Dear design office,

We are a small firm that builds transport equipment to order for warehouses, one customer at a time. We need a self-driving robot that tows roll cages between picking aisles and the loading doors. We expect to sell about 60 a year.

The cages weigh up to 300 kg and stand on four swivel castors, mostly 125 mm. The robot must pick one up and put it down unaided. It can get hold of the square base tube, 20 to 30 mm across, with its underside 105 to 165 mm above the floor depending on the cage. Empty it should do 2 m/s, and with a full cage about 1.2 m/s. Floors are smooth, dry concrete. One door has a 5 degree ramp, and we want full cages taken up it.

Without a cage it must turn round in a 1.2 m aisle. Please stay within 720 mm wide, 850 mm long, 650 mm high and 60 kg, so that two people can load it into a van.

A charge must last five hours, towing half of the time, on an average of 150 W. Our charging docks charge a 55 V battery for driving and a 12 V one for control, through contacts 98 mm above the floor.

People walk in the same aisles, so we will have it assessed to ISO 3691-4. IP30 is enough. If the drive battery runs flat, one person must be able to part robot and cage without tools, and push the robot aside.

Some customers want their halls surveyed in 3D, which needs a clear view all round. Others will order a tray for 70 kg instead. The tray comes later, but the roof must be ready for it.

Parts and labour should stay below 14,000 euros each, without tooling that 60 a year can't pay back.

Regards,
Purchasing

---

**1. What the cage asks of the tyres**

- On the level a 300 kg cage rolls with 300 x 9.81 x 0.02 = 59 N.
- On the ramp, cage and a 48 kg robot need 348 x 9.81 x (0.087 + 0.02) = 365 N. I size the hook for all of it, though the cage's own share is 315 N.
- The tyres can't give it. The robot weighs 471 N, so friction would have to be 0.78 with nothing on the castors. Even 60 kg at 0.5 gives only 294 N. At that friction the mass limit and the full cage on the ramp exclude each other. I keep the robot light and report the shortfall.

**2. Turning on the spot, with the batteries low**

Two driven wheels share one axis, with a castor ahead and one behind. A steered axle would need room to manoeuvre.

The tyres are 390 mm, so the axle is 195 high and both batteries (93 to 141 high) lie flat on the floor plate, the large one under the motors. A 250 mm wheel would put the axle at 125, inside the large battery.

**3. A cage that must not steer the robot**

A plain pin 250 mm behind the axle would turn the robot with 190 N x sin 40° x 0.25 m = 31 N m in a bend. The tyres have about 46 N m for steering. So the gripper's carriage runs on curved rails, radii 303 and 320, centred on the axle, and the pull passes through the axle's middle. It swings 40 degrees each way on eight cam followers and needs no motor, which saves cost. A bistable bolt holds it central when there is no cage.

**4. Holding a cage on four swivel castors**

A single hook would let the cage yaw. A lifting fork would put its weight on the robot. I clamp the tube between a hook and two rubber pads, 82 mm apart.

- The full steering moment puts 46 N m / 0.0602 m, or about 760 N, between one pad and the hook's far edge.
- The gear motor gives 0.8 N m. A 3 mm lead, one third efficient, makes 2π x 0.8 / 0.003 / 3 = 560 N of grip. The screw locks itself, so the grip survives a power cut. Full steering asks more than the 560 N: the locked screw holds it, but one pad then lifts off, and how far the cage yaws is to be tested.
- A closed cam in the 5 mm wear-steel cheeks tilts the hook 27 degrees down as it runs out, and it passes under the tube.
- The gripper pitches 10 degrees each way for the ramp. A spring levels it when empty.
- Four hand-set heights, 16 mm apart, cover undersides from 103 to 168 mm.

**5. Keeping the tyres down at the foot of the ramp**

With rigid castors the nose would lift the driven wheels. Reversing, the front castor touches 212 + 22 = 234 mm ahead of the axle, and rises 234 x tan 5° = 20.5 mm. It slides 25 mm on two 10 mm rods, against springs, and meets rubber buffers at 20.5.

**6. Torque from a flat motor**

Each frameless motor gives 1.4 N m, 3.9 at peak. A direct hub motor would need nearly twenty times that. Two helical stages, 20:100 and 16:64, make 20:1. Both have the same centre distance, so the output returns to the motor's axis.

- At the wheel: 1.4 x 20 x 0.94 = 26 N m, 73 at peak. Two wheels push 2 x 26 / 0.195 = 267 N, more than the unladen tyres can grip.
- 2 m/s is 98 rpm, or 1,960 rpm at the motor, so I order a winding for 2,400.
- The slow pinion's teeth see 18.25 N m / 0.0124 m = 1,470 N at peak, hence hardened 42CrMo4.
- With 70 kg on the roof a wheel carries 579 N, 40 mm outside the outer 6204 bearing. That bends the 20 mm shaft with 23 N m, or 30 MPa.
- The 2 N m brakes hold 2 x 20 / 0.195 = 205 N at each tyre.

**7. A frame that is also the gearbox**

Two 10 mm side plates of 6061-T6 stand on a 6 mm base, tied by seven 16 mm square bars. Each side plate closes its gear case and carries the axle. A welded frame would distort and need boring afterwards.

For the tray, one roof bar takes 345 N at mid-span. At its 5 mm tray hole that is 26.7 N m on 469 mm³, or 57 MPa.

**8. Stopping, seeing and wiring**

- A safety scanner in front and a mushroom button feed a safety controller. It cuts the gripper's supply, lets the drives ramp down, then closes the brakes.
- The 3D lidar stands on posts above the beacon, and everything else ends below it.
- Most 55 V cables run under the electronics deck, most data cables above. One 7 mm cable loops from the rear column to a plug on the gripper, slack enough for the whole swing.

**Making it, 60 a year, without injection moulds**

- Flat plates: laser-cut, with bearing bores and the base plate's dowel holes milled. The dowel pairs at the base plate and the gear cases get a hole and a slot, so spacing errors don't matter there.
- Covers, deck and gripper box: laser-cut sheet, bent where they need it.
- Gear cases, carriage blocks, jaw and hook: milled from plate or bar.
- Motor and axle housings, shafts and hubs: turned. Drive gears: hobbed and induction-hardened.
- Fenders, sensor bar and column: nylon powder printing, since their hollow shapes would need costly moulds.
- Wheel faces: vacuum-formed. Rim halves: spun.
- Bought: tyres, castors, bearings, motors, brakes, encoders, lead screw, cam followers, batteries, drives, safety units, computer and sensors.

**Assembly**

1. Build each drive on its side plate.
2. Bolt guide and battery runners to the base, then lower the side plates on.
3. Add bumper beam, two bars and the wired deck. Plug in while both ends are open.
4. Slide the batteries in from the front. Add the other bars, lower covers, rear castor, latch, front panel, nose and scanner.
5. Fit rear panel, top cover and sensor bar.
6. Close the carriage round the rails, slide the bench-built gripper on and pin it.
7. Fit fenders, wheels and bumper.

For a battery change, the scanner, the nose (two screws), the front lower cover and two thumb screws come off.

**Check against the brief**

- Width 720: met. 640, or about 675 with the gripper's cable at full swing.
- Length 850: met. 741, about 775 with the hook open.
- Height 650: met, 560. Mass 60 kg: met as drawn, 48. That leaves 12 for the lift, the rear safety scanner and the larger batteries below.
- 1.2 m aisle: met. The open hook sweeps a circle of about 1.01 m.
- 300 kg on the level at 1.2 m/s: met by calculation. Cage and robot need 68 N; I estimate 130 to 190 N of grip. Braking alone takes up to 348 x 1.2² / 2 / 130 = 1.9 m, if the cage rolls freely. At that speed the scanner's field is set to cover it, and the way rolled before braking starts.
- 300 kg up 5 degrees: **missed**. About 75 kg, since (75 + 48) x 9.81 x 0.107 = 129 N. A full cage mustn't come down the ramp either: it would push with 348 x 9.81 x 0.067 = 229 N, more than the tyres hold. Nothing weighs the cage, so the computer bars the ramp whenever one is gripped, and light cages stay off it too. Full cages would take at least 82 kg on the tyres alone (0.5 x 82 = 0.107 x 382), and the castors carry part of the weight, so the robot would have to be well heavier still: does the ramp or the mass limit give way?
- 2 m/s: not shown yet. The parts list doesn't name the winding's 2,400 rpm, and whether it still makes 1,960 on a nearly empty battery has to be worked out.
- Five hours, 150 W: **missed** once the batteries have aged; with new ones to be tested. On 85 % of each battery the budget gives 552 Wh / 109 W = 5.1 h and 204 Wh / 39 W = 5.2 h, 148 W in all. Aged to 80 % they last only 0.8 x 5.1 = 4.1 h and 0.8 x 5.2 = 4.2 h, and the rear safety scanner takes 2 W more than the present one, which brings the average to the full 150 W. Both batteries must start at least 1.4 times as large, to last until aged to 80 % with a tenth in hand (1.4 x 0.8 = 1.12); their room has to be worked out.
- Tube sizes, 20 to 30: met, the level hook closes from 33 to 17 mm. Heights: **missed** where cages are mixed. Each setting covers only 17 mm and is changed by hand, so a hall with mixed cages isn't served unaided. The hitch block needs a motor-driven lift of 48 mm instead, from which the pin still frees it by hand; its mass and cost have to be worked out.
- Dock contacts at 98: met.
- Clear view for the survey: met at the lidar's height. It starts at 488, the beacon ends at 478. Beams that look down far enough still meet the robot.
- 70 kg on the roof: met for strength, with 57 MPa in the roof bar against a yield of 240. Stopping at 2 m/s² would dip the nose: the load asks at least 70 x 2 x 0.403 = 56 N m more, its weight 59 mm behind the axle holds 41, and only 7 are in hand. So the tray needs a gentler stop and a longer scanner field, and braking with it is to be tested. The tray replaces the lidar.
- Parting from the cage: met. Unplug the gripper, and draw one pin with its clip. The gripper stays on the cage until a 4 mm hexagon key winds it open.
- Pushing aside: possible with a flat drive battery; the force it takes is to be tested. The key switch opens the brakes from the control battery, so with both flat they stay shut.
- IP30: to be tested on the body. The gripper's box has larger openings, with only 12 V inside. So the motor and switches in it are bought closed to IP30, and the joints at its socket are sleeved.
- ISO 3691-4: **missed** in reverse, the rest to be assessed. The rear scanner isn't safety-rated, and there is no rear bumper. So that nobody is hit in reverse, a second safety scanner must replace the rear one, with its beam at most 200 mm above the floor to find someone lying there. The carriage's sides reach 209 and would hide what lies behind, so lift and gripper must sink below the beam for reversing; the scanner's place has to be worked out.
- Cost: not costed. Parts and labour have to be added up against the 14,000 euros before release, with the three additions. The passive swing, the plate frame and doing without injection moulds serve it.

One more weak spot: in a skid on the brakes I expect the nose to dive about 7 mm, despite a damper. That needs a test.

The model that follows doesn't have the rear safety scanner, the lift and the larger batteries yet. They hold up its release.

design.py (build123d, millimetres) builds the pieces and their assembly, and ends with product, the parts list, where each made piece names the folder of its shop programs. Its other words: bodies: what moves as one, the first standing still; joins: how the copies of a body hold; joints: a tree, each at 0 in the pose drawn; stops: copies that meet at the end of a range; couples: gears, screws, belts and cables; followers: pushed along until they touch; rolls: how it runs on the floor; springs: their two ends; cables: drawn only; order: each copy with the way it comes from, and how far; show: about six seconds of the product at work; along: threaded on before the wire is fixed; window: a spring in windows of both bodies; pushed: stays until it is moved on; bends: pressed aside as the other moves; carries: the load of its use; yearly: how many are made in a year; spec: the ratings, loads, sizes and flows of such a product; drives: what moves each axis; tools: tool points with their payload. Part 1 of 6:

FILE: design.py
"""Cart-towing mobile robot. It drives toward -y, its left is +x, and the origin lies on the floor under the middle of the axle."""

import functools
import math

from build123d import *


LEFT, RIGHT, REAR, FRONT, UP, DOWN = (1, 0, 0), (-1, 0, 0), (0, 1, 0), (0, -1, 0), (0, 0, 1), (0, 0, -1)
SIDES = (1, -1)

# Fasteners
PITCH = {3: 0.5, 4: 0.7, 5: 0.8, 6: 1, 8: 1.25, 10: 1.5}
CLEARANCE = {3: 3.4, 4: 4.5, 5: 5.5, 6: 6.6, 8: 9, 10: 11}
CAP_HEAD = {3: (5.5, 2.5), 4: (7, 3), 5: (8.5, 4), 6: (10, 5), 8: (13, 6)}  # ISO 4762: head, key
BUTTON_HEAD = {3: (5.7, 1.65, 2), 4: (7.6, 2.2, 2.5), 5: (9.5, 2.75, 3), 6: (10.5, 3.3, 4), 8: (14, 4.4, 5)}  # ISO 7380: head, height, key
SUNK_HEAD = 2.24  # ISO 10642: head over thread diameter
PAN_HEAD = {2.9: (5.5, 2.4), 4.2: (8, 3.5)}  # tapping screws: head, height
LOCK_NUT = {4: (7, 3.2, 5), 6: (10, 5.2, 7), 8: (13, 6.8, 9.2), 10: (16, 8.4, 11.4)}  # ISO 10511: flats, hexagon, height
CLINCH = {3: (4.2, 6.3, 1.5)}  # clinch nuts: hole, body, height
KEYWAY = {2: (1.2, 1), 3: (1.8, 1.4), 5: (3, 2.3), 6: (3.5, 2.8)}  # DIN 6885: depth in shaft and hub
BEARING = {"6001": (12, 17.1, 28, 8), "6901": (12, 15.8, 24, 6), "6204": (20, 28.6, 47, 14)}  # bore, inner ring, outside, width
DOWEL, LEAD_IN, PANEL_HOLE = 4, 0.5, 22.3
SLIP, BEARING_FIT, PRESS, LIGHT_PRESS, SEAT = 0.03, 0.01, 0.04, 0.02, 0.02  # on the diameter; the holes of pressed dowels are N7
END_FLOAT = 0.2  # behind the two loose bearings in the gear case
MOTOR_SEAT, LAY_SEAT, AXLE_SEAT = (BEARING[size][2] for size in ("6001", "6901", "6204"))  # H7
BOND = 0.02  # play where retaining compound fixes a ring that couldn't be pressed but through its balls
DOWEL_SEAT = DOWEL - SEAT
DOWEL_SLOT = (6, DOWEL + 0.04)  # length, width: it takes up the scatter of two dowels' distance

# Catalogue units
MOTOR_OD = 85  # stator's outer diameter
MOTOR_STACK = 13  # length of the lamination stack
MOTOR_LEN = 24.0  # stator's length over both end windings
MOTOR_GAP_D = 63  # stator's inner diameter
MOTOR_GAP = 0.6  # air gap between rotor and stator
MOTOR_BORE = 51  # rotor's bore
MOTOR_RIM = 2.2  # bare rim on the stack's end faces, outside the windings
MOTOR_SLOTS = 18  # stator slots
MOTOR_POLES = 20  # rotor poles
MOTOR_HALL = 3  # Hall sensors, hung from a board over the upper windings down to the rotor's magnets; 0 if none
MOTOR_BOARD = 2.5  # height that the sensor board adds at +z
MOTOR_WIRE = 2  # phase lead's outer diameter
BRAKE_OD = 76  # coil body's diameter
BRAKE_L = 37  # length from the mounting face
BRAKE_PCD = 66  # circle of the three mounting screws
BRAKE_HOLE = 4.3  # hole for a mounting screw
BRAKE_SLEEVE = 7  # diameter of the spacer sleeves round the screws
BRAKE_FLANGE = 5  # thickness of the steel flange on z = 0; 0 if the disc rubs on the machine's own face
BRAKE_DISC = 5.5  # friction disc's thickness
BRAKE_PLATE = 4  # armature plate's thickness
BRAKE_GAP = 0.15  # air gap when braked
BRAKE_BORE = 10  # hub's bore, H7
BRAKE_KEY = 3  # keyway's width
BRAKE_KH = 1.4  # keyway's depth in the hub
BRAKE_HUB = 18  # hub's outer diameter
BRAKE_HL = 14  # hub's length
BRAKE_WIRE = 1.5  # lead's outer diameter
SHAFT_CLIP_T = 1.2  # ring thickness
SHAFT_CLIP_LUG = 4  # height of the lugs, across the ring
SHAFT_CLIP_B = 2.6  # ring's width opposite the gap
SHAFT_CLIP_HOLE = 2  # plier holes
SHAFT_CLIP_WIDE = 4  # width of a lug, along the ring
SHAFT_CLIP_GROOVE = 19  # groove diameter
SHAFT_CLIP_GAP = 3.6  # gap between the lugs, fitted
BORE_CLIP_T = 1.75  # ring thickness
BORE_CLIP_LUG = 6.4  # height of the lugs, across the ring
BORE_CLIP_B = 4.4  # ring's width opposite the gap
BORE_CLIP_HOLE = 2.5  # plier holes
BORE_CLIP_GROOVE = 49.5  # groove diameter
BORE_CLIP_GAP = 7.3  # gap between the lugs, fitted
GROMMET, SMALL_GROMMET, LEAD_GROMMET = (20, 15, 25), (12, 8, 16), (6, 4, 8)  # hole in the panel, bore, flange
GROMMET_T = 2  # panel thickness
GROMMET_F = 2  # flange thickness, each side
PLUG_WAY = GROMMET[1]  # a hole that passes the 11 x 9 plugs

# Wheels; heights are measured outward from the wheel's middle plane
TYRE_D, TYRE_W, OVER_TYRES = 390, 80, 595
AXLE_Z, WHEEL_X = TYRE_D / 2, (OVER_TYRES - TYRE_W) / 2
TREAD_PITCHES = 30
BEAD_R, RIM_R, RIM_HALF_W, RIM_T, RIM_BEND = 152.5, 163, 30, 2.5, 4  # 12 inch bead seat
RIM_BOLT_R, RIM_BOLTS = 125, 6
FACE_R, FACE_T, FACE_FLAT_R, FACE_SCREW_R, FACE_HOLE_R = 164, 2.5, 62, 54, 40
FACE_LINE = [(0, RIM_T), (FACE_FLAT_R, RIM_T), (FACE_FLAT_R + 4, 6), (144, 27), (150, RIM_HALF_W + RIM_T), (FACE_R, RIM_HALF_W + RIM_T)]
INSET_TIP, INSET_WAIST, INSET_FLAT = (156, 38.5), (112, 31), (82, 14)  # radius, angle from the inset's middle
INSET_SCREWS, INSET_TURN = [(112, -24), (112, 24)], 20
STUD_R, HUB_D, FLANGE_D, FLANGE_LOBE, FLANGE_T = 34, 36, 48, 20, 6

# Body: the line under the covers, as (y, z)
BASE_Z, BASE_T, BASE_Y, SIDE_X, SIDE_T = 87, 6, 150, 180, 10
FLOOR_Z, OUTER_X = BASE_Z + BASE_T, SIDE_X + SIDE_T
FRONT_Y, REAR_Y, WAIST_Z, ROOF_Z = -169, 179, 178, 401
ROOF_LINE = [(FRONT_Y, 318), (-47, ROOF_Z), (142, ROOF_Z), (REAR_Y, 350)]
ROOF_RADII = (16, 6, 6, 6)
COVER_T, COVER_X, FRONT_LIP_Z, REAR_LIP_Z, LIP_SCREW_X = 2, 153.5, 283, 322, 140
ROOF_TOP = ROOF_Z + COVER_T
LEAN, LOWER_COVER_X, LOWER_COVER_SPAN, LOWER_SCREWS = 10, 192, (2, 91), (42, 75)
LOWER_CABLE_X, LOWER_CABLE_Z, DOCK_CABLE_Z, DOCK_WAY = 66, 113, 107, 24
VENT_W = 2.5  # IP30
FENDER_X, FENDER_OUT, FENDER_RISE, FENDER_T, FENDER_HOLE_R = 154, 195, 6.5, 2.5, 140
ARCH = [(176, 170, 188), (196, 182, 197), (216, 187.5, 202), (250, 189, 204)]  # x, half length, height over the axle
ARCH_FULLNESS, ARCH_EDGE = 2.25, [(211, WAIST_Z), (223, 300), (244, 400)]
FENDER_SCREWS = [(-148, 262), (-67, 340), (69, 345), (157, 270)]
LIGHT_X, LIGHT_Z, LIGHT_W, LIGHT_H = 168, 255, 10, 98
LIGHT_PLUG_Z, LIGHT_NOTCH = 213, (22, 16)  # the plug passes the side plate as the fender goes on
BUZZER_X, BUZZER_SLOT = 126, (226, 279, 8)
SIDE_POCKETS = [[(-134, 116), (-78, 116), (-78, 356), (-134, 318)], [(78, 116), (134, 116), (146, 180), (146, 356), (130, 378), (78, 378)],
                [(-54, 334), (56, 334), (56, 378), (-46, 378), (-54, 372)]]
POCKET_DEPTH, POCKET_R = 7.5, 7
BASE_SCREW_Y, BASE_DOWEL_Y = (-120, -40, 40, 95), (-80, 70)

# Cross bars, as (y, z) of their middles
BAR, BAR_SEAT, BAR_PLAY = 16, 2, 0.1  # each end lies in a slot of the side plate
BAR_FRONT_Y, BAR_REAR_Y = FRONT_Y + COVER_T + BAR / 2, REAR_Y - COVER_T - BAR / 2
DECK_BARS = [(BAR_FRONT_Y, 233), (BAR_REAR_Y, 233)]
WAIST_BAR = (BAR_REAR_Y, WAIST_Z + BAR / 2)
LIP_BARS = [(BAR_FRONT_Y, 294), (BAR_REAR_Y, 330)]
ROOF_BARS = [(10, ROOF_Z - BAR / 2), (108, ROOF_Z - BAR / 2)]
CROSS_BARS = [*DECK_BARS, WAIST_BAR, *LIP_BARS, *ROOF_BARS]
TRAY_X, MOUNT_X, BRACKET_SCREW_X = 25, 100, (16, 48)

BEAM_H, BEAM_X, BEAM_FRONT, BEAM_REAR, BEAM_SCREW_Y = 23, 150, -185, -139, (-159, -146)
BEAM_TOP, BEAM_FLOOR = WAIST_Z + BEAM_H, WAIST_Z + 4
BUMPER_T, BUMPER_IN, BUMPER_FRONT, BUMPER_BACK, BUMPER_ROOT_Y, BUMPER_ROOT_X = 3, 45, -233, -207, -178, (100, 135)
STRIP_X, STRIP_FRONT, STRIP_W, STRIP_SCREW_Y, STRIP_SCREW_X = (46, 266), -238, 22, -224, (116, 185, 255)
ROLLER_X, ROLLER_Y, ROLLER_D, ROLLER_W = 295, -221, 50, 19
SCANNER_W, SCANNER_Y, SCANNER_Z = 80, -226, (126, 163, 221)
SCANNER_SCREWS = [(x, SCANNER_Y + y) for x in (-30, 30) for y in (-28, 30)]
SCANNER_CABLE_Z, BRACKET_T, BRACKET_X, BRACKET_TOP = 211, 2, 56, 241
POST_X, POST_T, POST_NOTCH_X, POST_BOLT_X, BLOCK_SCREW = 44, 16, 27.5, 37, (28, 102)
POST_Y = BEAM_FRONT + POST_T / 2
TIE_T, TIE_REAR, TIE_SCREWS = 6, -128, [(x, -139) for x in (-34, 0, 34)]
BLOCK_X, BLOCK_FRONT, BLOCK_Z = 91, -242, (78, 118)
BLOCK_GROOVES, BLOCK_GROOVE = range(58, 83, 8), (4, 2)  # width, depth
GUARD_T, GUARD_NOSE = 5, -267
GUARD_SCREWS = [(s * x, y) for s in SIDES for x in (52, 78) for y in (-229, -200)]
CONTACT_Z, CONTACT_SCREWS = 98, [(x, z) for x in (-32, 32) for z in (89, 107)]
FRONT_CASTOR_Y, YOKE_T, YOKE_X, YOKE_WING_X = -212, 8, 24, 50
CASTOR_TRAVEL, BUMP_TRAVEL = 25, 20.5  # at the foot of a 5 degree ramp the front castor rises 20.5, and there meets its buffers
ROD_X, ROD_D, ROD_L, ROD_BUSH = 16, 10, 100, (12, 15)  # two shoulder screws, each in two bushes
CASTOR_SPRING_AT, SPRING_SEAT, BUMP_AT, BUMP = (16, -217), 2, (40, -214), (20, 15, 10)  # buffer: across, high, stud
DAMPER_D, DAMPER_THREAD, DAMPER_ROD = 12, 12, 6  # in the post, between the rods
CHARGE_WAY, CHARGE_FLOOR = [(7, -230), (7, -208), (32, -194), (70, -194), (70, -177), (8, -177), (8, -189), (-7, -199), (-7, -230)], 107.5  # the charging leads pass round the post
FRONT_CASTOR = dict(d=50, w=18, h=60, trail=22, head=36, cup=4, t=2, stem=10, stem_l=12, hub=22, axle=6)
REAR_CASTOR = dict(d=75, w=25, h=100, trail=30, head=44, cup=5, t=2.5, stem=10, stem_l=20, hub=29, axle=8)
REAR_CASTOR_Y = 196

# Sensor bar and rear column
SPINE_X, SPINE_TOP, SPINE_REAR, SPINE_T, SPINE_SEAM = 52, 415, 243, 3, 352
HOOD_Y, HOOD_TOP, HOOD_FOOT = (-60, -12), 465, (5, 2)  # the foot's lip: length, thickness
CAMERA, CAMERA_SCREW_X, CAMERA_Z, LENSES = (90, 25, 25), 22.5, (442, 325), [(0, 18), (-32, 8), (32, 8)]
STOP_Y, BUTTON_Y, BUTTON_DEPTH, AERIAL_X, AERIAL_Y, BEACON_Y = 45, 85, 30, 13, 135, 197
BEACON_D, BEACON_Z, BEACON_SCREW_X = 75, (438, 478), 25
LIDAR_D, LIDAR_Z, LIDAR_H, LIDAR_PIN_Y, LIDAR_CABLE_X = 103, 488, (19, 57, 72), 44.5, 44
DIAMOND_D, DIAMOND_LAND, DIAMOND_H, DIAMOND_FLANK = 3.95, 1, 5, 30  # head of the lidar's second pin
LIDAR_PLATE_T, LIDAR_POST, LIDAR_POST_D, LIDAR_POST_THREAD = 5, 32, 8, 11
ROOF_SLOT, CAMERA_HOLE = (0, 59, 44, 72), (30, -30)
COLUMN_SCREWS = [(x, z) for x in (-42, 42) for z in (218, 305)]
SEAM_SCREW = (204, SPINE_SEAM + 7)
REAR_SCANNER_Y, REAR_SCANNER_Z, SCAN_NOTCH_Y = 214, (174, 210, 243), 196  # its window is uppermost, and looks over the gripper at its highest setting
REAR_SCANNER_SCREWS = [(20, REAR_SCANNER_Y - 20), (-20, REAR_SCANNER_Y + 20)]
GLAND_X, GLAND_Z, WINDOW = -11, 274, (64, 36, 283)
FAN_X, FAN_Z, FAN, FAN_SCREWS = 110, 293, 50, 40
PORTS_X, PORTS_Z, PORTS_SCREWS = -118, 285, 50
RESET_X, KEY_X, MAIN_X, KEYS_Z = 100, 135, -130, 209.5
MAIN_SWITCH, MAIN_PLUG_X = (44, 28, 40), 11

# Drive unit; heights are distances from the robot's middle plane, the layshaft lies above the axle
HELIX, BACKLASH, TIP_RELIEF = 15, 0.08, 0.12
FAST = dict(module=1, pinion=20, wheel=100, middle=148, pinion_w=14, wheel_w=12)
SLOW = dict(module=1.5, pinion=16, wheel=64, middle=169, pinion_w=20, wheel_w=18)
CENTRES = FAST["module"] * (FAST["pinion"] + FAST["wheel"]) / 2 / math.cos(math.radians(HELIX))
FAST_RATIO, SLOW_RATIO = FAST["wheel"] / FAST["pinion"], SLOW["wheel"] / SLOW["pinion"]
CASE_Z, CASE_FLOOR, CASE_ROOM_R, CASE_WALL, CASE_BOSS_R = 128, 140, 56, 5, 62.5
GASKET_T, GASKET_GAP = 0.5, 0.4
CASE_FACE = SIDE_X - GASKET_GAP
MOTOR_Z, MOTOR_FLOOR, MOTOR_D, MOTOR_PILOT, MOTOR_FLANGE, MOTOR_SCREW_R, MOTOR_LEAD_Z = 74, 84, 93, 90, (114, 122), 52, 89
STATOR_Z, BRAKE_SCREW_R = (106, 106 + MOTOR_STACK), BRAKE_PCD / 2
MAGNETS_Z = (STATOR_Z[0] - 2, STATOR_Z[1] + 2)
ENCODER_PLATE_T, ENCODER_D, ENCODER_L, ENCODER_SCREW_R, ENCODER_HUB = 3, 40, 11, 24, 14
ENCODER_Z = MOTOR_Z - BRAKE_L - ENCODER_PLATE_T
MOTOR_BEARING_Z, LAY_BEARING_Z, AXLE_BEARING_Z = (MOTOR_FLOOR - 8, 130), (134, SIDE_X), (183, 210)
NOSE_D, NOSE_END, NOSE_FLANGE, NOSE_SCREW_R, BORE_CLIP_Z, SEAL_Z = 58, 234, (92, 198), 38, 224, 227
SHAFT_D, SHAFT_Z, COLLAR_D, SHAFT_CLIP_Z, HUB_Z, HUB_THREAD = 20, (156, 260), 25, 158.7, (235, 247, 261, 268), 17
DISC_KEY, PINION_KEY, LAY_KEY, GEAR_KEY, HUB_KEY = (BRAKE_KEY, 10, BRAKE_BORE, MOTOR_Z - 12), (3, 10, 10, 148), (5, 12, 17, 148), (6, 22, SHAFT_D, 171.5), (6, 22, SHAFT_D, 247.5)  # width, length, shaft, middle

# Curved guide
RAIL_R, RAIL_H, WEB_T, WEB_R, WEB_FRONT, GUIDE_ANGLE, SWING = (303, 320), 20, 15, 318.5, 110, 53, 40  # rails and web are of plate sold milled to 0.1 in thickness
TAPE_T = 1.3
WEB_Z = BASE_Z - WEB_T
GUIDE_Z = (WEB_Z - RAIL_H, BASE_Z + RAIL_H)
RAIL_MIDDLE = sum(RAIL_R) / 2
RAIL_SCREW_ANGLES, RAIL_DOWEL_ANGLE = range(-47, 44, 15), 38
WEB_SCREWS, WEB_DOWELS = [(s * x, y) for s in SIDES for x, y in ((45, 138), (100, 122), (160, 138))], [(-130, 130), (130, 130)]
WEB_SCREW_SINK = 0.8  # their heads stay clear of the control battery
BRIDGE_X, BRIDGE_Y, BRIDGE_SCREWS = 75, (168, SPINE_REAR), [(x, y) for x in (-65, 65) for y in (180, 231)]
CASTOR_WINDOW, CASTOR_POCKET = 100, 76
BUFFER_D, BUFFER_H = 15, 15
LATCH_Y, LATCH_Z, LATCH_D, LATCH_STROKE, LATCH_SCREWS = (207, 239), 116, 8, 8, [(-19, 228), (19, 228)]
LATCH_BODY, LATCH_NOSE = 26, (12, 252)  # the nose guides the bolt to 3 from the lug: across, end
LATCH_ENTRY, LATCH_TAPER, LATCH_PLAY = 6, 8, 0.2  # tapered, so that a side load doesn't bind it

HEIGHTS = (0, 16, 32, 48)  # for tubes whose underside is 103 to 120, 119 to 136, 135 to 152 and 151 to 168 high
LIFT = HEIGHTS[-1]  # as set for a roll cage on 125 mm castors
CARRIAGE_X, CARRIAGE_T, CARRIAGE_Y, CARRIAGE_Z, BLOCK_GAP, LUG_Y = 45, 3, (277, 361), (22, 135), 5, 255
TOP_BLOCK_Z, BOTTOM_BLOCK_Z = GUIDE_Z[1] + BLOCK_GAP, GUIDE_Z[0] - BLOCK_GAP
CARRIAGE_R, CARRIAGE_BEVEL, LUG_TOP, TOP_BLOCK_REAR = 8, 8, 2 * LATCH_Z - TOP_BLOCK_Z, 354
CARRIAGE_SCREWS = {4: [(298, 37), (298, 122), (347, 37), (347, 122)], 3: [(291, 29), (291, 130), (355, 29), (338, 130)]}  # their clearance holes set the play of the followers' flanges
HITCH_X, HITCH_Y, HITCH_Z, HITCH_NOSE = 44.8, (292, 360), (135.5, 159.5), (26, 278)  # its front corners are set back, and so pass the tyres at the ends of the swing
HITCH_STUB, HITCH_PIN, HITCH_PIN_D, HITCH_PIN_HOLE = (302, 149), (350, 149), 8, 8.1  # the block slides on to two stubs, and one pin holds it
COTTER_WIRE, COTTER_X = 2, CARRIAGE_X + CARRIAGE_T + 1.5
STUB, STUB_HOLE, STUB_PLAY, STUB_END_PLAY = (10, 10), 5.1, 0.1, 0.3  # across and long
EAR_X, HITCH_COVER_T, HITCH_COVER_SCREWS = (8, 18.3), 1.5, [(s * 26, y) for s in SIDES for y in (296, 338)]
FOLLOWER_D, FOLLOWER_X, FOLLOWER_PLAY = 19, 32, 0.15
HINGE, HINGE_D, HINGE_L, EYE_R, FLOAT = (306, 123), 8, 50, 8.5, 10  # the gripper pitches 10 degrees each way, 25 at the cart's tube
CHANNEL_X, CHANNEL_FLOOR, ARM_UNDER = (26, 31), 37, 116.5
BUSH = (8, 10, 5.5, 15)  # bore, outside, length, flange; on the hinge pin and the lead screw
CENTRING_Y, CENTRING_Z, FINGER_D, FINGER_L, TONGUE_Z, TONGUE_SCREWS = (303, 331), 147.5, 5, 26, (127.5, 132.5), [(s * 5.5, 352) for s in SIDES]
TONGUE_X, TONGUE_ROOM_Z = 6.5, (138, 142.5)
BULKHEAD_Y, BULKHEAD_SHOULDER, BULKHEAD_HEAD, CHEEK_SCREWS = (343, 362), 107.5, 11.5, [(357, z) for z in (60, 92, 102)]
CLAMP_TEETH, CLAMP_GEAR_Y, CLAMP_MOTOR_D, CLAMP_MOTOR_Y, CLAMP_MOTOR_SCREW_R = 30, (334, 340), 32, (346, 410), 13  # module 1
SCREW_Z, SCREW_D, SCREW_LEAD, SCREW_END, GEAR_NUT_H = 104, 12, 3, 419.5, 8
CLAMP_MOTOR_Z = SCREW_Z - CLAMP_TEETH
PIVOT_Y, PIN_D, STROKE, CAM_START, TILT, TAIL = 387, 6, (-14, 26), 4, 27, (-22, 11)
CAM_ROLLER, CAM_BEND, CAM_PLAY, SLOT_PLAY = (10, 6), 12, 0.3, 0.15
NUT_X, HOOK_X, CHEEK_X, CHEEK_T = 12.7, (13, 19.2), 19.5, 5  # the cheeks are ground to 0.02 in thickness
HOOK_FLOOR, HOOK_TIP, HOOK_TOP, MILLED_R = (93, 103), (464, 474), 139, 3.2
CROWN_Z, CROWN_R = 120, 60  # the throat is crowned, so that the tube rocks in it on a ramp
JAW_Y, JAW_X, JAW_Z, JAW_R, JAW_SCREW = (411, 421, 430), (25, 53), (105, 125.5), 4.2, (416, 130)
PAD, PAD_T, PAD_X, PAD_SEAT = (18, 28), 6, 41, 3  # 90 Shore A; the level hook closes from 33 to 17, for tubes of 20 to 30
# The tyres can steer the cart with 46 N m: between one pad and the hook's far edge, 60 apart, that is 760 N.
SENSOR_D, SENSOR_Y, SENSOR_Z, LEAD_NOTCH = 18, (395, 430), 124, (384, 131)  # flush in the jaw; every tube that the pads take lies within 3.2 of it
BOX_X, BOX_Y, BOX_Z, BOX_T, BOX_WINDOW_Z, BOX_FLOOR_Y = 53, (366, 412), (50, 135), 1.5, 80, 379
BOX_SCREWS, BOX_SOCKET, CLIP_AT, CLIP_T, LOOP_D = [(403, 58), (375, 128)], (388, 72), (336, 142), 2, 7
SWITCH_AT, SWITCH_LIFT = [(369, 94), (401, 113.5)], 5.5  # they sense the heads of pivot screw and cam follower about 1 before the stroke ends
READER, READER_ANGLE, READER_GAP, READER_SCREW_R = (16, 18, 12), 6, 0.6, 332
READER_SHELF, SHELF_SCREW_Y = ((27, CARRIAGE_X), (325, 347), (65.5, 73.5)), (334, 343)
READER_LEAD = (350, 80)

# Electrics
PACK_X, PACK_H, PACK_PAD, DRIVE_PACK_Y, CONTROL_PACK_Y = 115, 48, 2, (-125, 51.8), (52, 132)
PACK_TOP = FLOOR_Z + PACK_H
STRAP_Y, STRAP_W, STRAP_T, STRAP_FOOT_X, PACK_PAD_L = (-91, 10, 91), 25, 1.5, 133, 90
RUNNER_X, RUNNER_Y, RUNNER_T, RUNNER_REBATE = (121, 146), 114, 8, (133.5, 1.8)  # the straps' feet slide in under the rebates
RUNNER_SCREW_X, RUNNER_SCREW_Y, PACK_STOP, PACK_STOP_L = 140, (-90, 0, 90), (126.5, 106.2), 12  # the stops are screws whose tips stand in the base plate
MOUNT_H, DECK_T, DECK_X, DECK_Y, DECK_LIP = 15, 2, 120, (-166, 176), 15
DECK_Z = DECK_BARS[0][1] + BAR / 2 + MOUNT_H
DECK_TOP = DECK_Z + DECK_T
DECK_SLOTS = [(-69, 124, 18), (152, 124, 14)]  # y, length, width
BOARD, BOARD_Y, BOARD_GAP, BOARD_T = (170, 66), -117, 8, 1.6
BOARD_SCREWS = [(x, y) for x in (-80, 0, 80) for y in (-14, 14)]
COMPUTER, COMPUTER_Y, COMPUTER_SCREWS = (180, 180, 45), 35, [(x, y) for x in (-97, 97) for y in (-30, 100)]
IMU_AT, FOOT_H, PLUG_H, RISER_Y, PORTS_PLUG_Y = (103, 30), 3, 12, 155, 82
SERVO, SERVO_AT = (100, 66, 23), (64, -116)
RELAY, RELAY_AT = (90, 70, 21), (-70, 105)
CONTACTOR, CONTACTOR_AT = (44, 64, 37), (2, 105)
CONVERTER, CONVERTER_AT = (70, 64, 19), (75, 105)
PRECHARGE, PRECHARGE_AT = (44, 32, 16), (66, 52)
ECONOMISER, ECONOMISER_AT = (80, 32, 16), (-54, 52)
RESISTOR, RESISTOR_AT = (22, 88, 18), (-104, 25)


# ---------------------------------------------------------------- places and features

ON, UNDER = (Align.CENTER, Align.CENTER, Align.MIN), (Align.CENTER, Align.CENTER, Align.MAX)


def at(x, y, z, way=UP):
    """A place whose z axis points out of the face."""
    return Plane((x, y, z), x_dir=REAR if abs(way[0]) == 1 else LEFT, z_dir=way).location


def polar(radius, angle):
    return radius * math.cos(math.radians(angle)), radius * math.sin(math.radians(angle))


def ring(radius, count, z, first=0, way=UP):
    return [at(*polar(radius, first + 360 * k / count), z, way) for k in range(count)]


def swung(radius, angle):
    """A point of the guide, the angle counted from the rear."""
    return polar(radius, 90 + angle)


def within(frames, places):
    return [frame * place for frame in frames for place in places]


def deeper(places, depth):
    return [place * Pos(0, 0, -depth) for place in places]


def block(x, y, z, mode=Mode.ADD):
    """A box between two values on each axis."""
    with Locations((sum(x) / 2, sum(y) / 2, sum(z) / 2)):
        return Box(abs(x[1] - x[0]), abs(y[1] - y[0]), abs(z[1] - z[0]), mode=mode)


def boss(places, d, height):
    with Locations(*places):
        Cylinder(d / 2, height, align=ON)


def hole(places, d, depth, lead_in=0):
    with Locations(*places):
        Cylinder(d / 2, depth, align=UNDER, mode=Mode.SUBTRACT)
        if lead_in:
            Cone(d / 2, d / 2 + lead_in, lead_in, align=UNDER, mode=Mode.SUBTRACT)


def blind_thread(places, d, depth):
    """The core hole runs on under the thread."""
    hole(places, d, depth)
    hole(places, d - PITCH[d], depth + 2 * PITCH[d])


def countersink(places, d, depth, below=0):
    hole(places, CLEARANCE[d], depth, (SUNK_HEAD * d - CLEARANCE[d]) / 2 + below)


def dowel_holes(pairs, z, depth):
    """For each pair of dowels that another piece carries: a reamed hole, and a slot that points at it."""
    hole([at(*first, z) for first, _ in pairs], DOWEL, depth)
    with BuildSketch(Plane.XY.offset(z)) as slots:
        for first, second in pairs:
            with Locations(second):
                SlotOverall(*DOWEL_SLOT, rotation=math.degrees(math.atan2(first[1] - second[1], first[0] - second[0])))
    extrude(slots.sketch, amount=depth, dir=DOWN, mode=Mode.SUBTRACT)


def outline(plane, points, radii=0):
    """A closed polygon with a radius at each corner."""
    radii = radii if isinstance(radii, (list, tuple)) else [radii] * len(points)
    with BuildSketch() as sketch:
        Polygon(*points, align=None)
        for point, radius in zip(points, radii):
            if radius:
                fillet(sketch.vertices().sort_by_distance((*point, 0))[0], radius)
    return plane * sketch.sketch


def folded(plane, points, inner_radius, t):
    """The section of a sheet with square bends, from the corners of its middle line."""
    points = [Vector(p) for p in points]
    normals = [Vector(UP).cross(b - a).normalized() for a, b in zip(points, points[1:])]
    shifts = [normals[0], *(a + b for a, b in zip(normals, normals[1:])), normals[-1]]
    left, right = ([tuple(p + shift * s * t / 2)[:2] for p, shift in zip(points, shifts)] for s in SIDES)
    radii = [[0, *(inner_radius + t * (s * a.cross(b).Z < 0) for a, b in zip(normals, normals[1:])), 0] for s in SIDES]
    return outline(plane, right + left[::-1], radii[1] + radii[0][::-1])


def stepped(start, *steps, bore=False, gear=False):
    """(radius, z) along a turned face, from (diameter, end) steps; each outer corner but a gear's gets a lead-in."""
    corners = [point for (d, end), (_, begin) in zip(steps, [(0, start), *steps]) for point in ((d / 2, begin), (d / 2, end))]
    out, points = -1 if bore else 1, []
    for k, (r, z) in enumerate(corners):
        beside = k + 1 if k % 2 else k - 1
        drop = out * (r - corners[beside][0]) if 0 <= beside < len(corners) else 9
        lead_in = min(LEAD_IN, abs(z - corners[k ^ 1][1]) / 3) if drop >= 1.5 else 0.3 if drop > 1 else 0
        lead_in = 0 if gear and r == max(corners)[0] else lead_in
        pair = [(r - out * lead_in, z), (r, z + (-lead_in if k % 2 else lead_in))] if lead_in else [(r, z)]
        points += pair[::-1] if k % 2 else pair
    return points


def mirrored(half):
    """The corners of an outline, from those on one side of its middle."""
    return half + [(-u, v) for u, v in half[::-1]]


def half_section(outside, inside=None):
    inside = inside or [(0, outside[0][1]), (0, outside[-1][1])]
    return outline(Plane.XZ, [*outside, *inside[::-1]])


def key_seat(key):
    width, length, shaft, middle = key
    with BuildSketch(Plane.YZ.offset(shaft / 2 - KEYWAY[width][0])) as seat:
        with Locations((0, middle)):
            SlotOverall(length, width, rotation=90)
    extrude(seat.sketch, amount=width, mode=Mode.SUBTRACT)


def keyway(width, bore, z):
    block((0, bore / 2 + KEYWAY[width][1]), (-width / 2, width / 2), z, Mode.SUBTRACT)


def gear_teeth(module, teeth, z, helix=0):
    """Involute teeth, 20 degrees; half way along, one tooth points along x."""
    slant = math.cos(math.radians(helix))
    r, pressure = module * teeth / 2 / slant, math.atan(math.tan(math.radians(20)) / slant)
    base, tip, root = r * math.cos(pressure), r + module, r - 1.25 * module
    involute = lambda a: math.tan(a) - a
    half = lambda radius: math.degrees(math.pi / 2 / teeth - (BACKLASH / 2 + TIP_RELIEF * (radius == tip)) / r + involute(pressure) - involute(math.acos(min(base / radius, 1))))
    twist, foot, edges = math.degrees((z[1] - z[0]) * math.tan(math.radians(helix)) / r), max(base, root), []
    for k in range(teeth):
        flank = lambda radius, side, step=0: polar(radius, 360 * (k + step) / teeth - twist / 2 + side * half(radius))
        edges += [Edge.make_three_point_arc(flank(foot, side), flank(r, side), flank(tip, side)) for side in SIDES]
        edges += [Edge.make_line(flank(root, side), flank(foot, side)) for side in SIDES if foot > root]
        edges += [Edge.make_line(flank(tip, -1), flank(tip, 1)), Edge.make_line(flank(root, 1), flank(root, -1, 1))]
    face = Pos(0, 0, z[0]) * Face(Wire(edges))
    if not helix:
        return Solid.extrude(face, (0, 0, z[1] - z[0]))
    return Solid.extrude_linear_with_rotation(face, (0, 0, z[0]), (0, 0, z[1] - z[0]), twist)


def toothed(stage, gear):
    return stage["middle"] - stage[gear + "_w"] / 2, stage["middle"] + stage[gear + "_w"] / 2


def tip_d(module, teeth, helix=HELIX):
    return module * teeth / math.cos(math.radians(helix)) + 2 * module


# ---------------------------------------------------------------- drive unit, about its own axis z

AXLES = [Plane((0, 0, AXLE_Z), x_dir=(0, s, 0), z_dir=(s, 0, 0)).location for s in SIDES]
MOTORS = [AXLES[0] * Rot(0, 0, 180), AXLES[1]]  # both have their leads toward the front
WHEEL_TURN = -INSET_TURN
LAY_TURN = 180 / SLOW["pinion"] - SLOW_RATIO * WHEEL_TURN
LAYSHAFTS = within(AXLES, [Pos(0, CENTRES) * Rot(0, 0, LAY_TURN)])
ROTORS = within(AXLES, [Rot(0, 0, 180 / FAST["pinion"] - FAST_RATIO * LAY_TURN)])
CASE_SCREWS = [(s * CASE_BOSS_R, CENTRES / 2 - 8) for s in SIDES] + [polar(CASE_BOSS_R, a) for a in (240, 300)] + [(x, y + CENTRES) for x, y in (polar(CASE_BOSS_R, a) for a in (60, 120))]
CASE_DOWELS, CASE_DOWEL_DEPTH = [(s * CASE_BOSS_R, CENTRES / 2 + 8) for s in SIDES], 9.6
MOTOR_SCREWS = ring(MOTOR_SCREW_R, 4, MOTOR_FLANGE[1], 45, DOWN)
NOSE_SCREWS = ring(NOSE_SCREW_R, 4, NOSE_FLANGE[1], 45)
BRAKE_SCREWS = ring(BRAKE_SCREW_R, 3, ENCODER_Z, way=DOWN)
ENCODER_SCREWS = ring(ENCODER_SCREW_R, 2, ENCODER_Z - 3, 90, DOWN)
ENCODER_GRUB = at((8 - SLIP) / -2 - 3, 0, ENCODER_Z - 7.5, RIGHT)
WHEEL_STUDS = ring(STUD_R, 3, HUB_Z[1], way=DOWN)

AXLE_HOUSING = (stepped(SIDE_X + 1, (NOSE_D - SLIP, OUTER_X), NOSE_FLANGE, (NOSE_D, NOSE_END)), stepped(SIDE_X + 1, (41, AXLE_BEARING_Z[0]), (AXLE_SEAT, NOSE_END), bore=True))
BORE_GROOVE = (BORE_CLIP_GROOVE, BORE_CLIP_Z, BORE_CLIP_Z + 1.85)  # DIN 472
OUTPUT_SHAFT = stepped(SHAFT_Z[0], (SHAFT_D - SLIP, AXLE_BEARING_Z[0]), (SHAFT_D + BEARING_FIT, BORE_CLIP_Z), (COLLAR_D, HUB_Z[0]), (SHAFT_D - SLIP, SHAFT_Z[1]))
SHAFT_GROOVE = (SHAFT_CLIP_GROOVE, SHAFT_CLIP_Z, SHAFT_CLIP_Z + 1.3)  # DIN 471
SPACER = (stepped(AXLE_BEARING_Z[0] + 14, (26, AXLE_BEARING_Z[1])), stepped(AXLE_BEARING_Z[0] + 14, (SHAFT_D + 0.2, AXLE_BEARING_Z[1]), bore=True))
OUTPUT_GEAR = (stepped(toothed(SLOW, "wheel")[0], (tip_d(SLOW["module"], SLOW["wheel"]), toothed(SLOW, "wheel")[1]), (28, AXLE_BEARING_Z[0]), gear=True),
               stepped(toothed(SLOW, "wheel")[0], (SHAFT_D, AXLE_BEARING_Z[0]), bore=True))
LAY_HUB = toothed(FAST, "pinion")
LAYSHAFT = stepped(LAY_BEARING_Z[0], (12 + BEARING_FIT, CASE_FLOOR), (15, LAY_HUB[0]), (LAY_KEY[2] + PRESS, LAY_HUB[1]), (20.5, toothed(SLOW, "pinion")[0]),
                   (tip_d(SLOW["module"], SLOW["pinion"]), toothed(SLOW, "pinion")[1]), (15, SIDE_X), (12 - BOND, SIDE_X + 6), gear=True)
LAY_GEAR = (stepped(toothed(FAST, "wheel")[0], (tip_d(FAST["module"], FAST["wheel"]), toothed(FAST, "wheel")[1]), (28, LAY_HUB[1]), gear=True), stepped(toothed(FAST, "wheel")[0], (LAY_KEY[2], LAY_HUB[1]), bore=True))
MOTOR_PINION = (stepped(LAY_HUB[0], (tip_d(FAST["module"], FAST["pinion"]), LAY_HUB[1]), gear=True), stepped(LAY_HUB[0], (PINION_KEY[2], LAY_HUB[1]), bore=True))
ROTOR_COLLAR = MAGNETS_Z[1] + 3
ROTOR_SHAFT = stepped(ENCODER_Z - ENCODER_L + 1, (8 - SLIP, ENCODER_Z + 6), (DISC_KEY[2] - SLIP, MOTOR_BEARING_Z[0]), (12 + BEARING_FIT, MOTOR_FLOOR), (14, MAGNETS_Z[0]), (15 + PRESS, ROTOR_COLLAR),
                      (18, ROTOR_COLLAR + 3), (15, MOTOR_BEARING_Z[1]), (12 + BEARING_FIT, LAY_HUB[0]), (PINION_KEY[2] + LIGHT_PRESS, LAY_HUB[1]))
ROTOR_HUB = (stepped(MAGNETS_Z[0], (MOTOR_BORE - SLIP, MAGNETS_Z[1]), (55, ROTOR_COLLAR)), stepped(MAGNETS_Z[0], (15, ROTOR_COLLAR), bore=True))
MOTOR_HOUSING = (stepped(MOTOR_Z, (MOTOR_D, MOTOR_FLANGE[1]), (MOTOR_FLANGE[0], CASE_Z), (MOTOR_PILOT - SLIP, CASE_Z + 1.8)),
                 stepped(MOTOR_Z, (24, MOTOR_BEARING_Z[0]), (MOTOR_SEAT + BOND, MOTOR_FLOOR), (82.5, STATOR_Z[0]), (MOTOR_OD + 0.05, CASE_Z + 1.8), bore=True))
WHEEL_HUB = (stepped(HUB_Z[0], (HUB_D, HUB_Z[1]), (88, WHEEL_X - RIM_T), (HUB_D, HUB_Z[3])), stepped(HUB_Z[0], (SHAFT_D, HUB_Z[2]), (27, HUB_Z[3]), bore=True))


def case_outline(room=False):
    with BuildSketch() as sketch:
        with Locations((0, CENTRES / 2)):
            SlotCenterToCenter(CENTRES, 2 * (CASE_ROOM_R + (0 if room else CASE_WALL)), rotation=90)
        if not room:
            with Locations(*CASE_SCREWS[2:]):
                Circle(7)
            with Locations(*[(s * CASE_BOSS_R, CENTRES / 2) for s in SIDES]):
                SlotCenterToCenter(16, 14, rotation=90)
            fillet([v for v in sketch.vertices() if min(math.dist((v.X, v.Y), p) for p in CASE_SCREWS + CASE_DOWELS) < 7.1 and abs(v.X) < CASE_BOSS_R + 6 and abs(v.X) != CASE_BOSS_R], 9)
    return sketch.sketch


def make_gear_case():
    with BuildPart() as case:
        extrude(Pos(0, 0, CASE_Z) * case_outline(), amount=CASE_FACE - CASE_Z, dir=UP)
        extrude(Pos(0, 0, CASE_FLOOR) * case_outline(room=True), amount=CASE_FACE - CASE_FLOOR, dir=UP, mode=Mode.SUBTRACT)
        hole([at(0, CENTRES, CASE_FLOOR)], LAY_SEAT, 6 + END_FLOAT, LEAD_IN)  # layshaft bearing 6901
        hole([at(0, CENTRES, CASE_FLOOR)], 20, 7)
        hole([at(0, 0, CASE_Z, DOWN)], MOTOR_PILOT, 2, LEAD_IN)
        hole([at(0, 0, MOTOR_BEARING_Z[1], DOWN)], MOTOR_SEAT, 8 + END_FLOAT, LEAD_IN)  # motor bearing 6001
        hole([at(0, 0, CASE_FLOOR)], 25, 3)
        blind_thread(deeper(MOTOR_SCREWS, CASE_Z - MOTOR_FLANGE[1]), 5, 8)
        blind_thread([at(*p, CASE_FACE) for p in CASE_SCREWS], 5, 12)
        dowel_holes([CASE_DOWELS], CASE_FACE, CASE_DOWEL_DEPTH)
    return case.part


def make_case_gasket():
    with BuildPart() as gasket:
        with BuildSketch():
            add(case_outline())
            add(case_outline(room=True), mode=Mode.SUBTRACT)
            with Locations(*CASE_SCREWS):
                Circle(CLEARANCE[5] / 2, mode=Mode.SUBTRACT)
            with Locations(*CASE_DOWELS):
                Circle(DOWEL / 2 + 0.15, mode=Mode.SUBTRACT)
        extrude(amount=GASKET_T)
    return gasket.part


def make_axle_housing():
    with BuildPart() as housing:
        revolve(half_section(*AXLE_HOUSING))
        hole([at(0, 0, BORE_GROOVE[2])], BORE_GROOVE[0], BORE_GROOVE[2] - BORE_GROOVE[1])
        hole(NOSE_SCREWS, CLEARANCE[6], NOSE_FLANGE[1] - OUTER_X)
    return housing.part


def make_output_shaft():
    root, low, high = SHAFT_GROOVE
    with BuildPart() as shaft:
        revolve(half_section(OUTPUT_SHAFT))
        revolve(half_section([(SHAFT_D, low), (SHAFT_D, high)], [(root / 2, low), (root / 2, high)]), mode=Mode.SUBTRACT)
        key_seat(GEAR_KEY)
        key_seat(HUB_KEY)
        blind_thread([at(0, 0, SHAFT_Z[1])], 8, HUB_THREAD)
    return shaft.part


def make_bearing_spacer():
    with BuildPart() as spacer:
        revolve(half_section(*SPACER))
    return spacer.part


def helical_gear(stage, gear, blank, key, hand, holes=None):
    (outside, inside), z = blank, toothed(stage, gear)
    with BuildPart() as part:
        add(gear_teeth(stage["module"], stage[gear], z, hand * HELIX))
        if outside[-1][1] > z[1]:
            revolve(half_section([p for p in outside if p[1] >= z[1] and p[0] <= 14]))
        revolve(half_section(inside), mode=Mode.SUBTRACT)
        keyway(key[0], key[2], (z[0], outside[-1][1]))
        if holes:
            hole(ring(holes[0], 6, z[1], 30), holes[1], z[1] - z[0])
    return part.part


def make_output_gear():
    return helical_gear(SLOW, "wheel", OUTPUT_GEAR, GEAR_KEY, 1, holes=(29, 22))


def make_layshaft_gear():
    return helical_gear(FAST, "wheel", LAY_GEAR, LAY_KEY, -1, holes=(31, 24))


def make_motor_pinion():
    return helical_gear(FAST, "pinion", MOTOR_PINION, PINION_KEY, 1)


def make_layshaft():
    """Its two gears have the same hand, so that their thrusts oppose."""
    z = toothed(SLOW, "pinion")
    with BuildPart() as shaft:
        add(gear_teeth(SLOW["module"], SLOW["pinion"], z, -HELIX))
        revolve(half_section([p for p in LAYSHAFT if p[1] <= z[0] and p[0] < 11]))
        revolve(half_section([p for p in LAYSHAFT if p[1] >= z[1] and p[0] < 11]))
        key_seat(LAY_KEY)
    return shaft.part


def make_rotor_shaft():
    with BuildPart() as shaft:
        revolve(half_section(ROTOR_SHAFT))
        key_seat(DISC_KEY)
        key_seat(PINION_KEY)
    return shaft.part


def make_rotor_hub():
    with BuildPart() as hub:
        revolve(half_section(*ROTOR_HUB))
    return hub.part


def make_motor_housing():
    with BuildPart() as housing:
        revolve(half_section(*MOTOR_HOUSING))
        hole(MOTOR_SCREWS, CLEARANCE[5], CASE_Z - MOTOR_FLANGE[1])
        hole(ring(BRAKE_SCREW_R, 3, MOTOR_Z, way=DOWN), 4, MOTOR_FLOOR - MOTOR_Z)
        hole([at(MOTOR_D / 2, 0, MOTOR_LEAD_Z, LEFT)], 8, 8)
    return housing.part


def make_encoder_plate():
    with BuildPart() as plate:
        with BuildSketch(Plane.XY.offset(ENCODER_Z)):
            Circle(BRAKE_SCREW_R + 6)
            Circle(7, mode=Mode.SUBTRACT)
        extrude(amount=ENCODER_PLATE_T)
        hole(BRAKE_SCREWS, CLEARANCE[4], ENCODER_PLATE_T)
        hole(deeper(ENCODER_SCREWS, 3), 3, ENCODER_PLATE_T)
    return plate.part


def make_wheel_hub():
    with BuildPart() as hub:
        revolve(half_section(*WHEEL_HUB))
        keyway(HUB_KEY[0], SHAFT_D, (HUB_Z[0], HUB_Z[2]))
        hole(WHEEL_STUDS, 8, WHEEL_X - RIM_T - HUB_Z[1])
    return hub.part


def bought_ring(bore, outside, z, lead_in=LEAD_IN):
    with BuildPart() as part:
        boss([at(0, 0, z[0])], outside, z[1] - z[0])
        hole([at(0, 0, z[1])], bore, z[1] - z[0])
        if lead_in:
            chamfer(part.edges().filter_by(GeomType.CIRCLE), lead_in)
    return part.part


def make_inner_ring(size):
    bore, ring_d, _, width = BEARING[size]
    return bought_ring(bore, ring_d, (0, width))


def make_outer_ring(size):
    _, ring_d, outside, width = BEARING[size]
    with BuildPart() as part:
        add(bought_ring(ring_d + 0.2, outside, (0, width)))
        hole([at(0, 0, 0, DOWN), at(0, 0, width)], (ring_d + 3 * outside) / 4, 0.3)  # the seals lie below the faces
    return part.part


def make_shaft_seal():
    with BuildPart() as seal:
        revolve(outline(Plane.XZ, [(23.5, 0.5), (23.5, 7), (13.5, 7), (12.4, 2), (14.5, 1), (15.5, 5), (21.5, 5), (21.5, 0), (23, 0)]))
    return seal.part


def make_key(key):
    width, length = key[:2]
    with BuildPart() as part:
        with BuildSketch():
            SlotOverall(length, width)
        extrude(amount=width)
        chamfer(part.edges().group_by(Axis.Z)[0] + part.edges().group_by(Axis.Z)[-1], 0.3 if width > 3 else 0.2)
    return part.part


def keyed(shafts, key):
    width, _, shaft, middle = key
    return within(shafts, [Plane((shaft / 2 - KEYWAY[width][0], 0, middle), x_dir=UP, z_dir=LEFT).location])


def make_encoder_case():
    with BuildPart() as case:
        boss([at(0, 0, ENCODER_Z, DOWN)], ENCODER_D, ENCODER_L)
        block((-5, 5), (-ENCODER_SCREW_R - 4, ENCODER_SCREW_R + 4), (ENCODER_Z - 3, ENCODER_Z))
        block((ENCODER_D / 2 - 3, ENCODER_D / 2 + 6), (-6, 6), (ENCODER_Z - 9, ENCODER_Z - 1))  # plug
        hole(ENCODER_SCREWS, CLEARANCE[3], 3)
        hole([at(0, 0, ENCODER_Z)], ENCODER_HUB + 0.4, ENCODER_L)
        hole([ENCODER_GRUB * Pos(0, 0, ENCODER_D / 2)], 3.4, ENCODER_D / 2)  # for the key
        hole([at(0, 0, ENCODER_Z - 2.5)], 30.4, 2)
    return case.part

def make_encoder_disc():
    with BuildPart() as disc:
        boss([at(0, 0, ENCODER_Z - 1, DOWN)], ENCODER_HUB, ENCODER_L - 1.5)
        boss([at(0, 0, ENCODER_Z - 2.7, DOWN)], 30, 1.6)
        hole([at(0, 0, ENCODER_Z)], 8, ENCODER_L)
        hole([ENCODER_GRUB * Pos(0, 0, 1)], 3, ENCODER_HUB / 2)
    return disc.part


# ---------------------------------------------------------------- wheel, about its own axis z

SHAFTS = [AXLES[0] * Rot(0, 0, 180 + WHEEL_TURN), AXLES[1] * Rot(0, 0, WHEEL_TURN)]
WHEELS = within(SHAFTS, [Pos(0, 0, WHEEL_X)])
INSETS = [Rot(0, 0, INSET_TURN + 120 * k) for k in range(3)]
FACE_SCREWS = ring(FACE_SCREW_R, 3, RIM_T + FACE_T, 60)
RIM_SCREWS = ring(RIM_BOLT_R, RIM_BOLTS, RIM_T, 30)
RIM_LINE = [(HUB_D / 2 + 0.1, RIM_T / 2), (BEAD_R - RIM_T / 2, RIM_T / 2), (BEAD_R - RIM_T / 2, RIM_HALF_W + RIM_T / 2), (RIM_R, RIM_HALF_W + RIM_T / 2)]
DISH_SLOPE = math.atan2(FACE_LINE[3][1] - FACE_LINE[2][1], FACE_LINE[3][0] - FACE_LINE[2][0])


def dish_height(radius):
    return FACE_LINE[2][1] + (radius - FACE_LINE[2][0]) * math.tan(DISH_SLOPE)


def dish_place(x, y):
    """On the back of the wheel face, square to it."""
    turn = math.degrees(math.atan2(y, x))
    return Pos(x, y, dish_height(math.hypot(x, y))) * Rot(0, 0, turn) * Rot(0, 180 - math.degrees(DISH_SLOPE), 0)


INSET_FIXINGS = [dish_place(*p) for p in INSET_SCREWS]


def make_tyre():
    crown, side = TYRE_D / 2, TYRE_W / 2
    with BuildPart() as tyre:
        with BuildSketch(Plane.XZ):
            with BuildLine():
                FilletPolyline((BEAD_R, 0), (BEAD_R, RIM_HALF_W), (FACE_R + 1, RIM_HALF_W), radius=RIM_BEND)
                Line((FACE_R + 1, RIM_HALF_W), (FACE_R + 1, side - 5))
                ThreePointArc((FACE_R + 1, side - 5), (175, side), (185, side - 5))
                ThreePointArc((185, side - 5), (190, side - 13), (crown - 2, side - 22))
                ThreePointArc((crown - 2, side - 22), (crown - 0.5, 9), (crown, 0))
                Line((crown, 0), (BEAD_R, 0))
            make_face()
            mirror(about=Plane.XZ)
            with Locations(*[(crown, s * 7) for s in SIDES]):
                Rectangle(5, 2.5, mode=Mode.SUBTRACT)
        revolve()
        sipes = [Rot(0, 0, 360 * (k + (s > 0) / 2) / TREAD_PITCHES) * Pos(crown + 1.5, 0, s * 23) * Rot(0, -s * 17, 0) * Rot(s * 40, 0, 0) for k in range(TREAD_PITCHES) for s in SIDES]
        with Locations(*sipes):
            Box(16, 2.5, 38, mode=Mode.SUBTRACT)
    return tyre.part


def make_rim_half():
    with BuildPart() as rim:
        revolve(folded(Plane.XZ, RIM_LINE, RIM_BEND, RIM_T))
        hole(ring(STUD_R, 3, RIM_T), CLEARANCE[8], RIM_T)
        hole(RIM_SCREWS, CLEARANCE[6], RIM_T)
        hole(deeper(FACE_SCREWS, FACE_T), 3.3, RIM_T)
    return rim.part


def trefoil(gap=0):
    with BuildSketch() as sketch:
        Circle(FLANGE_D / 2 + gap)
        with PolarLocations(STUD_R / 2, 3):
            SlotCenterToCenter(STUD_R, FLANGE_LOBE + 2 * gap)
        fillet([v for v in sketch.vertices() if abs(math.hypot(v.X, v.Y) - FLANGE_D / 2 - gap) < 0.01], 4 - gap)
    return sketch.sketch


def face_section(t=FACE_T):
    """The wheel face's section: t thick over its back."""
    with BuildLine() as back:
        FilletPolyline(*FACE_LINE, radius=6)
    line = back.wire()
    front = max((line.offset_2d(t, side=side, closed=False) for side in (Side.LEFT, Side.RIGHT)), key=lambda wire: wire.center().Y)
    return Plane.XZ * Face(Wire([*line.edges(), *front.edges(), *[Edge.make_line((r, z), (r, z + t)) for r, z in (FACE_LINE[0], FACE_LINE[-1])]]))


def make_wheel_face():
    with BuildPart() as face:
        revolve(face_section())
        extrude(trefoil(gap=0.5), amount=10, dir=UP, mode=Mode.SUBTRACT)
        hole(FACE_SCREWS, 4.5, FACE_T)
        hole(ring(FACE_HOLE_R, 3, RIM_T + FACE_T, 60), 5, FACE_T)
        hole(deeper(within(INSETS, INSET_FIXINGS), -1), 3.4, FACE_T + 2)
    return face.part


def inset_outline(inward=0):
    tip, waist, flat = ([polar(r, s * a) for s in SIDES] for r, a in (INSET_TIP, INSET_WAIST, INSET_FLAT))
    with BuildSketch() as sketch:
        with BuildLine():
            ThreePointArc(tip[0], (INSET_TIP[0], 0), tip[1])
            for k in (0, 1):
                ThreePointArc(tip[k], waist[k], flat[k])
            Line(*flat)
        make_face()
        fillet(sketch.vertices(), 4)
        if inward:
            offset(amount=-inward)
    return sketch.sketch


def make_wheel_inset():
    low, high = INSET_FLAT[0] - 10, INSET_TIP[0] + 4
    crown = lambda drop: [(low, 0), (high, 0), (high, 36.5 - drop), (148, 37.5 - drop), (100, 25 - drop), (low, 11 - drop)]
    with BuildPart() as inset:
        revolve(Rot(0, 0, -60) * outline(Plane.XZ, crown(0), [0, 0, 0, 20, 40, 0]), revolution_arc=120)
        extrude(inset_outline(), amount=50, dir=UP, mode=Mode.INTERSECT)
        with BuildPart(mode=Mode.SUBTRACT):  # hollow between the rim and the two bosses
            revolve(Rot(0, 0, -60) * outline(Plane.XZ, crown(2), [0, 0, 0, 18, 38, 0]), revolution_arc=120)
            extrude(inset_outline(3), amount=50, dir=UP, mode=Mode.INTERSECT)
            block((92, 143), (-60, 60), (0, 50), Mode.INTERSECT)
            hole(INSET_FIXINGS, 9, 20)
        revolve(Rot(0, 0, 180) * face_section(), mode=Mode.SUBTRACT)
        revolve(Rot(0, 0, 180) * outline(Plane.XZ, [(0, -1), *[(r, z + 1) for r, z in FACE_LINE], (FACE_R, -1)]), mode=Mode.SUBTRACT)
        hole(INSET_FIXINGS, 2.3, 8.4)
    return inset.part


def make_hub_flange():
    with BuildPart() as flange:
        extrude(trefoil(), amount=FLANGE_T, dir=UP)
        hole([at(0, 0, FLANGE_T)], HUB_D + 0.4, FLANGE_T)
        hole(ring(STUD_R, 3, FLANGE_T), CLEARANCE[8], FLANGE_T)
    return flange.part


# ---------------------------------------------------------------- frame, in the robot's coordinates

SLOPES = [Rot(0, 0, turn) * Pos(0, -BASE_Y, BASE_Z) * Rot(90 + LEAN, 0, 0) for turn in (0, 180)]  # the lower covers' backs
LOWER_FIXINGS = [at(s * (SIDE_X + SIDE_T / 2), up, COVER_T) for s in SIDES for up in LOWER_SCREWS]
BASE_SCREWS = [at(s * (SIDE_X + SIDE_T / 2), y, BASE_Z, DOWN) for s in SIDES for y in BASE_SCREW_Y]
BASE_DOWELS = [at(s * (SIDE_X + SIDE_T / 2), y, FLOOR_Z + 6) for s in SIDES for y in BASE_DOWEL_Y]
DOWEL_PAIRS = [*([(s * (SIDE_X + SIDE_T / 2), y) for y in BASE_DOWEL_Y[::-1]] for s in SIDES), WEB_DOWELS]  # pressed into the side plates and the web; the base plate has their holes and slots
BAR_SCREWS = lambda bars: [at(s * OUTER_X, y, z, (s, 0, 0)) for y, z in bars for s in SIDES]
BEAM_ENDS = [(y, WAIST_Z + BEAM_H / 2) for y in BEAM_SCREW_Y]
RUNNERS = [Rot(0, 0, turn) for turn in (0, 180)]
